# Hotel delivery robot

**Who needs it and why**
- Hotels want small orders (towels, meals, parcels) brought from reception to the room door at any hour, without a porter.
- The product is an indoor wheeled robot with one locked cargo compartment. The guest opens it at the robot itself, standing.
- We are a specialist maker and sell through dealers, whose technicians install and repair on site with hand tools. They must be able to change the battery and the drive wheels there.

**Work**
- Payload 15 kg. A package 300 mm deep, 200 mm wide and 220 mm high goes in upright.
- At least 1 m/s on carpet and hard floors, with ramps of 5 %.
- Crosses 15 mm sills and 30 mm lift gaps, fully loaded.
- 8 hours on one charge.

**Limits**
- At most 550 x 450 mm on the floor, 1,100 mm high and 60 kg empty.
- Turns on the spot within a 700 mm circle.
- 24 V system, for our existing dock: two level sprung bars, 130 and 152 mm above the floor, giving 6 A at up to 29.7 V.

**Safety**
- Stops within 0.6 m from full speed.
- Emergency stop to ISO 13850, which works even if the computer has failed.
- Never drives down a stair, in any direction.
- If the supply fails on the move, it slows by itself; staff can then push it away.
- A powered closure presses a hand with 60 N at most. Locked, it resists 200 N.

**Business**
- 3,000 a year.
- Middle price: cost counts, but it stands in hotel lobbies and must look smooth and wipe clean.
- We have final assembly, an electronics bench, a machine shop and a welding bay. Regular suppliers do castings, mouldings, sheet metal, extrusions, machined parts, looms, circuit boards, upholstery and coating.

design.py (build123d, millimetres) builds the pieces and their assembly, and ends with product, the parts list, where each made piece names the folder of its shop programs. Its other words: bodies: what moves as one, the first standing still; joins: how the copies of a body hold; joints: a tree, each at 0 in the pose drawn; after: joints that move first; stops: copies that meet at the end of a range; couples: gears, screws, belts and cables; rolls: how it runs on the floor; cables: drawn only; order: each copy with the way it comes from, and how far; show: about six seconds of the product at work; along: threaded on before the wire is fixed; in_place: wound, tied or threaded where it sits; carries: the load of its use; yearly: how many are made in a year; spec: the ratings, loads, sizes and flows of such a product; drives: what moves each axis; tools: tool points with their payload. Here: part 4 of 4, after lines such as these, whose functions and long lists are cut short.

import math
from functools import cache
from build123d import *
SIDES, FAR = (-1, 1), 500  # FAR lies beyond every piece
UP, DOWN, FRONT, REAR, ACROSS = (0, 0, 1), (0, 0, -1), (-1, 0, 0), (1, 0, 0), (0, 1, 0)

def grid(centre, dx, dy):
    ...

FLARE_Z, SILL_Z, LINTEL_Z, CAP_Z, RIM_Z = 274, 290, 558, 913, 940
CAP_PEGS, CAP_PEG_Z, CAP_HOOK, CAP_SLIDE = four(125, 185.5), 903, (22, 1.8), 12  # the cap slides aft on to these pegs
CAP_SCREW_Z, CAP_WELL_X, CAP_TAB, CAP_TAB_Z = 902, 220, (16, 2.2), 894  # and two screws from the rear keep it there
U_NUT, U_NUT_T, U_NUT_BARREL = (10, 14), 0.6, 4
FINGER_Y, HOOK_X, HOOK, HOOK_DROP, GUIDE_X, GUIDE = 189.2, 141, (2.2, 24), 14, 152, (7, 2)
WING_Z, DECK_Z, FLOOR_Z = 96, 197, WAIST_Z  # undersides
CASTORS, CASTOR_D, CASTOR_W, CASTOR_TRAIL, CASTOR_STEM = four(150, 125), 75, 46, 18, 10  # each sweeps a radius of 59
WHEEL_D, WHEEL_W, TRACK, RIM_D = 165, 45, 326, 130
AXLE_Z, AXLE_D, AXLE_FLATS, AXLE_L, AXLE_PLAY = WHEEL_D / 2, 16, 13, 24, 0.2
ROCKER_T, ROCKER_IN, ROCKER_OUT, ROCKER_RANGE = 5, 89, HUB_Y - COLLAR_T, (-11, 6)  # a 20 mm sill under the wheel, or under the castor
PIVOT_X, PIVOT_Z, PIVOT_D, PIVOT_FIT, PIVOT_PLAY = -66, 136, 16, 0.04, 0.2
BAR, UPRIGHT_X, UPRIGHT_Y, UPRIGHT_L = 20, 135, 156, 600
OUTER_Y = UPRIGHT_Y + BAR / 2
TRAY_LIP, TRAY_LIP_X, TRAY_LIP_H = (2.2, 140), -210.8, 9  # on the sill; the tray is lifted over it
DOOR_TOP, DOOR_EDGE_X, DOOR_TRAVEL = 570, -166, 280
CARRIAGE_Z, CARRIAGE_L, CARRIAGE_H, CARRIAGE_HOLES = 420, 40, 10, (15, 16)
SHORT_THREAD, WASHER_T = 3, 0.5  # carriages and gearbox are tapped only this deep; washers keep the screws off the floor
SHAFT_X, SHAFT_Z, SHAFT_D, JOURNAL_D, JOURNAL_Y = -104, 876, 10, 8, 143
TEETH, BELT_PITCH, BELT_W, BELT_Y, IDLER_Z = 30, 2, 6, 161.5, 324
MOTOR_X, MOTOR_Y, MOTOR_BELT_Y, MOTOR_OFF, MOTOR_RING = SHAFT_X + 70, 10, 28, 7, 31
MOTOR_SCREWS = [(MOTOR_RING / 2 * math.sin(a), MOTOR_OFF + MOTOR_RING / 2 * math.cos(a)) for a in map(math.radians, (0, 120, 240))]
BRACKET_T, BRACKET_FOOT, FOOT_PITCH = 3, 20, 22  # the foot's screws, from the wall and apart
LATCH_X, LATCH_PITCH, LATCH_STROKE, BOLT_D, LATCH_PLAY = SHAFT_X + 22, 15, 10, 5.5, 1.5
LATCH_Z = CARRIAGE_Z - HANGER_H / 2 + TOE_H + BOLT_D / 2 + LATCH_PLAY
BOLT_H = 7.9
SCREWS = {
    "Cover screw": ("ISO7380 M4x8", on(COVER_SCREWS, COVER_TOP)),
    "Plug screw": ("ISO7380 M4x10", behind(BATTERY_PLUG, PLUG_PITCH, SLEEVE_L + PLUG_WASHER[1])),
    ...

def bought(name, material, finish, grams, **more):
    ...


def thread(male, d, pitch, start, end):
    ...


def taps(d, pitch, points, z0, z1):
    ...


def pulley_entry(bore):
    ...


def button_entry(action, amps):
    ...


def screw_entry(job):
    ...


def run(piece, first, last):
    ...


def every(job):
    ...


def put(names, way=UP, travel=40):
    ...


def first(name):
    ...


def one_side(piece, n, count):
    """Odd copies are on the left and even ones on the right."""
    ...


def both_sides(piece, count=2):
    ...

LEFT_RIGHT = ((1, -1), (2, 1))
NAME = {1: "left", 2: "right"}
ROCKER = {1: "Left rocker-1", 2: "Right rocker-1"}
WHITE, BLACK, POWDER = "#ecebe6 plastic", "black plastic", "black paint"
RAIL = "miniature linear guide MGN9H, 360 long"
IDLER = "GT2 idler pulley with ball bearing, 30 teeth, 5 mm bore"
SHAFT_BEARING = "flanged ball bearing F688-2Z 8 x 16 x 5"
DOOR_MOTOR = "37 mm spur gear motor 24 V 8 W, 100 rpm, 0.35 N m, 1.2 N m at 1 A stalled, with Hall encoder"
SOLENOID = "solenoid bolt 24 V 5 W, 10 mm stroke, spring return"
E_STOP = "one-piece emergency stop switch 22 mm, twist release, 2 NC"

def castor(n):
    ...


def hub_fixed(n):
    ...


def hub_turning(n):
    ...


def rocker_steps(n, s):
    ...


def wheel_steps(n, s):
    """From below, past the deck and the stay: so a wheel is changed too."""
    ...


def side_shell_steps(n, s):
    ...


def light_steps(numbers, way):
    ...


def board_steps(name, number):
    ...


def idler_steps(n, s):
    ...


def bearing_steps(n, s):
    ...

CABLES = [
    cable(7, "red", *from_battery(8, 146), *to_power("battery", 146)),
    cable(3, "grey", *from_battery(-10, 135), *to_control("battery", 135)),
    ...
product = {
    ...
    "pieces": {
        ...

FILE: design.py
        "Stop button": bought(E_STOP, "PA6", "yellow plastic", 38, threads=[thread(True, 22, 1.5, (0, 0, 0), (0, 0, -13))]),
        "Stop head": bought(E_STOP, "PA6", "red plastic", 9),
        "Stop nut": bought("fixing nut M22 x 1.5", "PA6", BLACK, 4, threads=taps(22, 1.5, [(0, 0)], 0, 6)),
        "Power button": button_entry("latching", 5),
        "Release button": button_entry("momentary, 1 NO + 1 NC, with plug-in terminals", 15),
        "Button nut": bought("fixing nut M19 x 1", "brass", "nickel", 4, threads=taps(19, 1, [(0, 0)], 0, 3)),
        "Grommet": bought("cable grommet 36 x 30 for 4 mm plate", "rubber", "black rubber", 5),
        "Cap nut": bought("spring U-nut clip M4 for 2.2 mm panel", "spring steel", "zinc steel", 2,
                          threads=taps(4, 0.7, [(0, 0)], -CAP_TAB[1] - U_NUT_T, -CAP_TAB[1] - 2 * U_NUT_T - U_NUT_BARREL)),
        "Roof grommet": bought("cable grommet 36 x 30 for 3 mm plate", "rubber", "black rubber", 5),
        "Trunk clip": bought("nylon cable clip 20 mm", "PA6", BLACK, 2),
        "Lead clip": bought("nylon cable clip 6 mm", "PA6", BLACK, 0.5),
        "Spacer": bought("round spacer 3.2 x 6 x 7", "PA6", "white plastic", 0.2),
        "Sill seal": bought("self-adhesive open-cell foam tape 8 x 3", "foam", "light grey foam", 1),
        "Rail": bought(RAIL, "bearing steel", "ground steel", 137),
        "Carriage": bought(RAIL, "bearing steel", "ground steel", 26, threads=taps(3, 0.5, grid((0, 0), *CARRIAGE_HOLES[::-1]), CARRIAGE_H, CARRIAGE_H - SHORT_THREAD)),
        "Stop spacer": bought("round spacer 3.2 x 5.5 x 3", "brass", "nickel", 0.4),
        "Door switch": bought("inductive proximity switch 8 x 8, 24 V, PNP, senses 3 mm", "PBT", "orange plastic", 6),
        "Belt clamp": bought("toothed clamp plate for both ends of a 6 mm GT2 belt", "aluminium", "aluminium", 5),
        "Idler": bought(IDLER, "aluminium", "aluminium", 6),
        "Idler race": bought(IDLER, "bearing steel", "steel", 3),
        "Latch coil": bought(SOLENOID, "steel", "zinc steel", 25, threads=taps(3, 0.5, [(s * LATCH_PITCH / 2, 0) for s in SIDES], 0, 4)),
        "Latch bolt": bought(SOLENOID, "steel", "steel", 6),
        "Shaft bearing inner": bought(SHAFT_BEARING, "bearing steel", "steel", 1.5),
        "Shaft bearing outer": bought(SHAFT_BEARING, "bearing steel", "steel", 3),
        "Lift pulley": pulley_entry(JOURNAL_D),
        "Shaft pulley": pulley_entry(SHAFT_D),
        "Motor pulley": pulley_entry(6),
        "Lift belt": bought("open-ended GT2 toothed belt 6 wide, cut 1164 long", "rubber", "black rubber", 9, flexible=True),
        "Motor belt": bought("GT2 toothed belt 6 wide, 200 long", "rubber", "black rubber", 2, flexible=True),
        "Door motor": bought(DOOR_MOTOR, "steel", "zinc steel", 170, threads=taps(3, 0.5, MOTOR_SCREWS, 0, -SHORT_THREAD)),
        "Door motor shaft": bought(DOOR_MOTOR, "steel", "steel", 7),
        **{job: screw_entry(job) for job in SCREWS},
        "Seam screw": {**screw_entry("Seam screw"), "finish": "blackened steel"},
    },
    "bodies": {
        "frame": ["Chassis pan-1"],
        **{f"{NAME[n]} rocker": [ROCKER[n], *one_side("Pivot bush", n, 4), f"Castor stem-{n}", f"Castor nut-{n}", f"Tab washer-{n}", f"Axle nut-{n}", *hub_fixed(n)]
           for n in NAME},
        **{f"{NAME[n]} wheel": hub_turning(n) for n in NAME},
        **{f"castor {n}": [f"Castor hood-{n}"] for n in range(1, 5)},
        **{f"castor wheel {n}": [f"Castor wheels-{n}"] for n in range(1, 5)},
        "door": ["Door-1", *run("Door hanger", 1, 2), *run("Carriage", 1, 2), *run("Belt clamp", 1, 2), *run("Washer", 1, 8),
                 *every("Door screw"), *every("Carriage screw"), *every("Clamp screw")],
        "cross shaft": ["Cross shaft-1", "Shaft pulley-1", *run("Lift pulley", 1, 2), *run("Shaft bearing inner", 1, 2), *run("Set screw", 1, 3)],
        "door motor": ["Door motor shaft-1", "Motor pulley-1", "Set screw-4"],
        **{f"{NAME[n]} idler": [f"Idler-{n}"] for n in NAME},
        "latch": ["Latch bolt-1"],
    },
    "joins": [
        *[[f"Light lens-{k}", "Front skirt-1" if k < 3 else "Rear skirt-1", "glue"] for k in range(1, 5)],
        *[[f"Shaft bearing outer-{n}", f"Shaft bracket-{n}", "press"] for n in NAME],
        # The bores lie up to 0.008 under 8 mm and are a light press on the journals; both are drawn at 8
        *[[f"Shaft bearing inner-{n}", "Cross shaft-1", "press"] for n in NAME],
        *[[f"Cap nut-{n}", "Top cap-1", "clamp"] for n in NAME],
        *[[f"Circlip-{n}", "Pivot shaft-1", "snap"] for n in NAME],
        *[[bush, ROCKER[n], "press"] for n in NAME for bush in one_side("Pivot bush", n, 4)],
        *[[f"Stiffener tape-{k}", other, "glue"] for k in range(1, 5) for other in (f"Shell stiffener-{k}", f"Side shell-{(k + 1) // 2}")],
        *[[strip, "Battery cover-1", "glue"] for strip in run("Battery strip", 1, 2)],
        *[["Screen tape-1", other, "glue"] for other in ("Screen glass-1", "Top cap-1")],
        ["Round window-1", "Front skirt-1", "glue"], ["Microphone-1", "Top cap-1", "glue"],
        ["Sill seal-1", "Waist band-1", "glue"], ["Battery pad-1", "Battery lid-1", "glue"], ["Spill tray-1", "Bay liner-1", "rests"],
    ],
    "joints": [
        # On a level floor the rockers stand at 0, on wheel and castor. They swing only where the floor is uneven.
        *[{"name": f"{NAME[n]} rocker", "type": "hinge", "on": "frame", "moves": f"{NAME[n]} rocker", "at": [PIVOT_X, s * (ROCKER_IN + ROCKER_OUT) / 2, PIVOT_Z],
           "axis": [0, 1, 0], "range": list(ROCKER_RANGE)} for n, s in LEFT_RIGHT],
        *[{"name": f"{NAME[n]} wheel", "type": "hinge", "on": f"{NAME[n]} rocker", "moves": f"{NAME[n]} wheel", "at": [0, s * TRACK / 2, AXLE_Z], "axis": [0, 1, 0]} for n, s in LEFT_RIGHT],
        *[{"name": f"castor {n}", "type": "hinge", "on": f"{NAME[n]} rocker" if n in NAME else "frame", "moves": f"castor {n}", "at": [x, y, WING_Z], "axis": [0, 0, 1]}
          for n, (x, y) in enumerate(CASTORS, 1)],
        *[{"name": f"castor wheel {n}", "type": "hinge", "on": f"castor {n}", "moves": f"castor wheel {n}", "at": [x + CASTOR_TRAIL, y, CASTOR_D / 2], "axis": [0, 1, 0]}
          for n, (x, y) in enumerate(CASTORS, 1)],
        {"name": "latch", "type": "slide", "on": "frame", "moves": "latch", "at": [LATCH_X, -OUTER_Y - BRACKET_T - BOLT_H, LATCH_Z], "axis": [1, 0, 0], "range": [0, LATCH_STROKE]},
        {"name": "door", "type": "slide", "on": "frame", "moves": "door", "at": [-UPRIGHT_X, 0, CARRIAGE_Z], "axis": [0, 0, 1], "range": [0, DOOR_TRAVEL], "after": {"latch": LATCH_STROKE}},
        {"name": "cross shaft", "type": "hinge", "on": "frame", "moves": "cross shaft", "at": [SHAFT_X, 0, SHAFT_Z], "axis": [0, 1, 0]},
        {"name": "door motor", "type": "hinge", "on": "frame", "moves": "door motor", "at": [MOTOR_X, MOTOR_Y, SHAFT_Z], "axis": [0, 1, 0]},
        *[{"name": f"{NAME[n]} idler", "type": "hinge", "on": "frame", "moves": f"{NAME[n]} idler", "at": [SHAFT_X, s * BELT_Y, IDLER_Z], "axis": [0, 1, 0]} for n, s in LEFT_RIGHT],
    ],
    "stops": [
        *[{"joint": f"{NAME[n]} rocker", "at": angle, "between": [ROCKER[n], f"Bump stop-{n + 2 * k}"]} for n in NAME for k, angle in enumerate(ROCKER_RANGE)],
        {"joint": "door", "at": 0, "between": ["Door-1", "Sill seal-1"]},
        {"joint": "door", "at": DOOR_TRAVEL, "between": ["Carriage-1", "Rail stop screw-1"]},
    ],
    "couples": [
        {"follows": "cross shaft", "drive": "door", "ratio": 360 / (TEETH * BELT_PITCH), "between": ["Lift pulley-1", "Belt clamp-1"], "belt": "Lift belt-1"},
        {"follows": "door motor", "drive": "cross shaft", "between": ["Motor pulley-1", "Shaft pulley-1"], "belt": "Motor belt-1"},
        *[{"follows": f"{NAME[n]} idler", "drive": "cross shaft", "between": [f"Idler-{n}", f"Lift pulley-{n}"], "belt": f"Lift belt-{n}"} for n in NAME],
    ],
    "rolls": {"along": list(FRONT), "wheels": [[f"{NAME[n]} wheel", f"Hub tyre-{n}"] for n in NAME] + [[f"castor wheel {n}", f"Castor wheels-{n}"] for n in range(1, 5)]},
    "drives": [
        # Starts are ramped at 0.5 m/s2, and all stops, the stop button's too, at 1.5. The first castors lift at 2.0 in reverse and at 2.8 forward.
        # The peak is for sills: loaded, the front castors climb 15 mm with 220 N and 20 mm with 280 N, while the tyres bear 340 and 355 N.
        *[{"joint": f"{NAME[n]} wheel", "by": [f"Hub stator-{n}", f"Hub magnets-{n}"], "rated": 5, "peak": 12, "speed": 834} for n in NAME],
        {"joint": "door", "by": ["Door motor-1", "Door motor shaft-1"], "rated": 36, "peak": 38, "speed": 100},
        {"joint": "latch", "by": ["Latch coil-1", "Latch bolt-1"], "rated": 0.8, "peak": 8, "speed": 200},
    ],
    "tools": [{"on": "Bay liner-1", "at": [0, 0, SILL_Z + 100], "payload_kg": 15}],
    "carries": [{"on": ["Spill tray-1"], "newtons": 150}],
    "cables": CABLES,
    "order": [
        first("Chassis pan-1"),
        put(run("Post", 1, 6) + run("Pivot post", 1, 2)), put(run("Post screw", 1, 8), DOWN), put("Motor driver-1", UP, 80), put(every("Driver screw"), UP, 80),
        put("Pivot shaft-1", ACROSS, 300), put(run("Pivot set screw", 1, 2), FRONT), *rocker_steps(*LEFT_RIGHT[0]), *rocker_steps(*LEFT_RIGHT[1]),
        *[put(castor(n), DOWN) for n in (3, 4)], put(run("Castor nut", 3, 4)), put(every("Key screw")),
        put(run("Drop sensor", 1, 4)), put(every("Drop sensor screw")),
        {"group": "battery cover", "steps": [
            first("Battery cover-1"), put(run("Battery strip", 1, 2), DOWN), put(["Battery plug-1", *run("Battery contact", 1, 2)], FRONT),
            put(run("Plug sleeve", 1, 2), FRONT), put(run("Plug washer", 1, 2), FRONT), put(every("Plug screw"), FRONT)]},
        put("@battery cover", UP, 160), put(every("Cover screw")), *board_steps("Power board", 1), *board_steps("Control board", 2),
        put(run("Lead clip", 1, 2)), put(run("Lead clip screw", 1, 2)),
        {"group": "deck", "steps": [
            first("Deck-1"), put("Grommet-1"), put(run("Bump stop", 1, 4), DOWN), put(run("Lock nut", 1, 4)), put(run("Gap post", 1, 4)), put(run("Gap post screw", 1, 4), DOWN),
            put(run("Lidar", 1, 2)), put(every("Lidar screw"), DOWN), put(run("Skirt stay", 1, 2), DOWN), put(every("Stay screw")),
            put("Brake resistor-1", DOWN), put(every("Resistor screw"), DOWN), put(run("Lead clip", 5, 10), DOWN), put(run("Lead clip screw", 5, 10), DOWN)]},
        put("@deck", UP, 150), put(run("Post screw", 9, 16)), *wheel_steps(*LEFT_RIGHT[0]), *wheel_steps(*LEFT_RIGHT[1]),
        # Now, while the base is open all round, its leads are plugged on the two boards and the driver, the trunk's too. The trunk stands up
        # through the deck's grommet, and its small upper plugs are threaded through floor and roof as these go on.
        {"group": "front skirt", "steps": [
            first("Front skirt-1"), *light_steps((1, 2), REAR), put("Round window-1", FRONT), put(["Depth camera-1", "Sonar-1"], REAR), put(run("Sensor screw", 1, 4), REAR)]},
        {"group": "rear skirt", "steps": [
            first("Rear skirt-1"), *light_steps((3, 4), FRONT), put(run("Charge contact", 1, 2), FRONT), put(every("Contact screw"), FRONT)]},
        # The coiled leads are plugged while each skirt stands clear of the base, and draw themselves in as it goes home.
        put("@front skirt", FRONT, 250), put("@rear skirt", REAR, 250), put(run("Skirt screw", 1, 4), UP, 60), put(run("Skirt screw", 5, 8), DOWN, 80),
        *both_sides("Seam screw", 8),
        put("Slot trim-1", UP, 60), put(every("Trim screw"), UP, 60),
        {"group": "frame", "steps": [
            first("Bay floor-1"), put("Grommet-2"), put(run("Front upright", 1, 2) + run("Rear upright", 1, 2)), put(run("Upright screw", 1, 4), DOWN)]},
        put("@frame"), put(run("Gap post screw", 5, 8)), put("Bay bearer-1"), put(every("Bearer screw"), UP, 60),
        put("Waist band-1", UP, 620), put(every("Waist screw"), UP, 60), put("Sill seal-1"),
        put(run("Rear bar", 1, 2), REAR), put(every("Rear bar screw"), REAR), put(run("Trunk clip", 1, 2), FRONT), put(every("Clip screw"), FRONT),
        *[put([f"Rail-{n}", f"Carriage-{n}"], (0, s, 0)) for n, s in LEFT_RIGHT], *both_sides("Rail screw", 10),
        *both_sides("Stop spacer"), *both_sides("Rail stop screw"),
        put(run("Door switch", 1, 2), ACROSS), put(every("Switch screw"), ACROSS),
        {"group": "bay", "steps": [first("Bay liner-1"), put("Depth camera-2"), put(run("Sensor screw", 5, 6))]},
        {"put": ["@bay"], "path": [[0, 0, TRAY_LIP_H + 1], [-420, 0, 0]]}, put(every("Liner screw"), FRONT, 80), {"put": ["Spill tray-1"], "path": [[0, 0, 20], [-380, 0, 0]]},
        *both_sides("Door hanger"), *both_sides("Washer", 8), *both_sides("Carriage screw", 8),
        *idler_steps(*LEFT_RIGHT[0]), *idler_steps(*LEFT_RIGHT[1]), *both_sides("Idler plate screw", 4),
        put("Roof-1"), put(run("Upright screw", 5, 8)), put("Roof grommet-1"),
        {"group": "cross shaft", "steps": [
            first("Cross shaft-1"), put("Shaft pulley-1", ACROSS, 160), put("Set screw-3"), *bearing_steps(*LEFT_RIGHT[0]), *bearing_steps(*LEFT_RIGHT[1])]},
        put("@cross shaft"), put(run("Bracket screw", 1, 4), UP, 50),
        {"group": "door motor", "steps": [
            first("Motor bracket-1"), put(["Door motor-1", "Door motor shaft-1"], (0, -1, 0)), put(run("Washer", 9, 11), ACROSS), put(every("Motor screw"), ACROSS)]},
        put("@door motor"), put(run("Bracket screw", 5, 6), UP, 60), put("Motor pulley-1", ACROSS), put("Set screw-4"),
        # The short belt is endless: it is hung on the cross shaft before its brackets, and laid on its pulleys here
        {"put": ["Motor belt-1"], "in_place": "wound"},
        # Each lift belt is a cut length, threaded over its pulley and under its idler; both ends go into the clamp.
        {"put": run("Lift belt", 1, 2), "in_place": "threaded"},
        *[{"put": [f"Belt clamp-{n}"], "path": [[3, 0, 0], [0, 40 * s, 0]]} for n, s in LEFT_RIGHT],
        *[{"put": run("Clamp screw", 2 * n - 1, 2 * n), "path": [[60, 0, 0], [0, 60 * s, 0]]} for n, s in LEFT_RIGHT],
        *board_steps("Door board", 3), put(["Computer-1", "Computer fan-1"]), put(every("Computer screw")), put("Modem-1"), put(every("Modem screw")),
        put(run("Lead clip", 3, 4)), put(run("Lead clip screw", 3, 4)),
        *side_shell_steps(*LEFT_RIGHT[0]), *side_shell_steps(*LEFT_RIGHT[1]), put(run("Side shell screw", 1, 6), FRONT), put(run("Side shell screw", 7, 12), REAR),
        {"put": ["Door-1"], "path": [[0, 0, 2], [-100, 0, 0]]}, put(every("Door screw"), REAR, 340),
        {"put": ["Front shell-1"], "path": [[0, 0, HOOK_DROP + 2], [-100, 0, 0]]}, put(every("Front shell screw"), REAR),
        {"group": "rear shell", "steps": [
            first("Rear shell-1"), put(run("Speaker", 1, 2), FRONT), put(every("Speaker screw"), FRONT), put(["Stop button-1", "Stop head-1"], REAR, 100),
            put("Stop nut-1", FRONT, 60), put(["Power button-1", "Release button-1"], REAR, 80), put(run("Button nut", 1, 2), FRONT)]},
        put("@rear shell", REAR, 120), put(every("Rear shell screw"), REAR),
        {"group": "cap", "steps": [first("Top cap-1"), put("Screen tape-1"), put(["Screen glass-1", "Screen panel-1"]), put("Microphone-1", DOWN), put(run("Cap nut", 1, 2), DOWN)]},
        {"put": ["@cap"], "path": [[-CAP_SLIDE, 0, 0], [0, 0, 60]]}, put(every("Cap screw"), REAR),
        put("Battery-1", REAR, 260), {"group": "battery lid", "steps": [first("Battery lid-1"), put("Battery pad-1", FRONT)]},
        put("@battery lid", REAR), put(every("Lid screw"), REAR),
    ],
    "show": [
        {"light": True, "seconds": 0.3}, {"move": {"roll": 500}, "seconds": 1.3},
        {"move": {"latch": LATCH_STROKE}, "seconds": 0.2}, {"move": {"door": DOOR_TRAVEL}, "seconds": 1.6},
        {"move": {"door": 0}, "seconds": 1.6}, {"move": {"latch": 0}, "seconds": 0.2}, {"move": {"roll": 0}, "seconds": 1.3},
    ],
    "spec": {"size": [474, 405, 976], "volts": 24, "run_hours": 8,
             "loads": [{"joint": "door", "newtons": 200}],  # a hand that forces the door
             "grams": 50000},
}
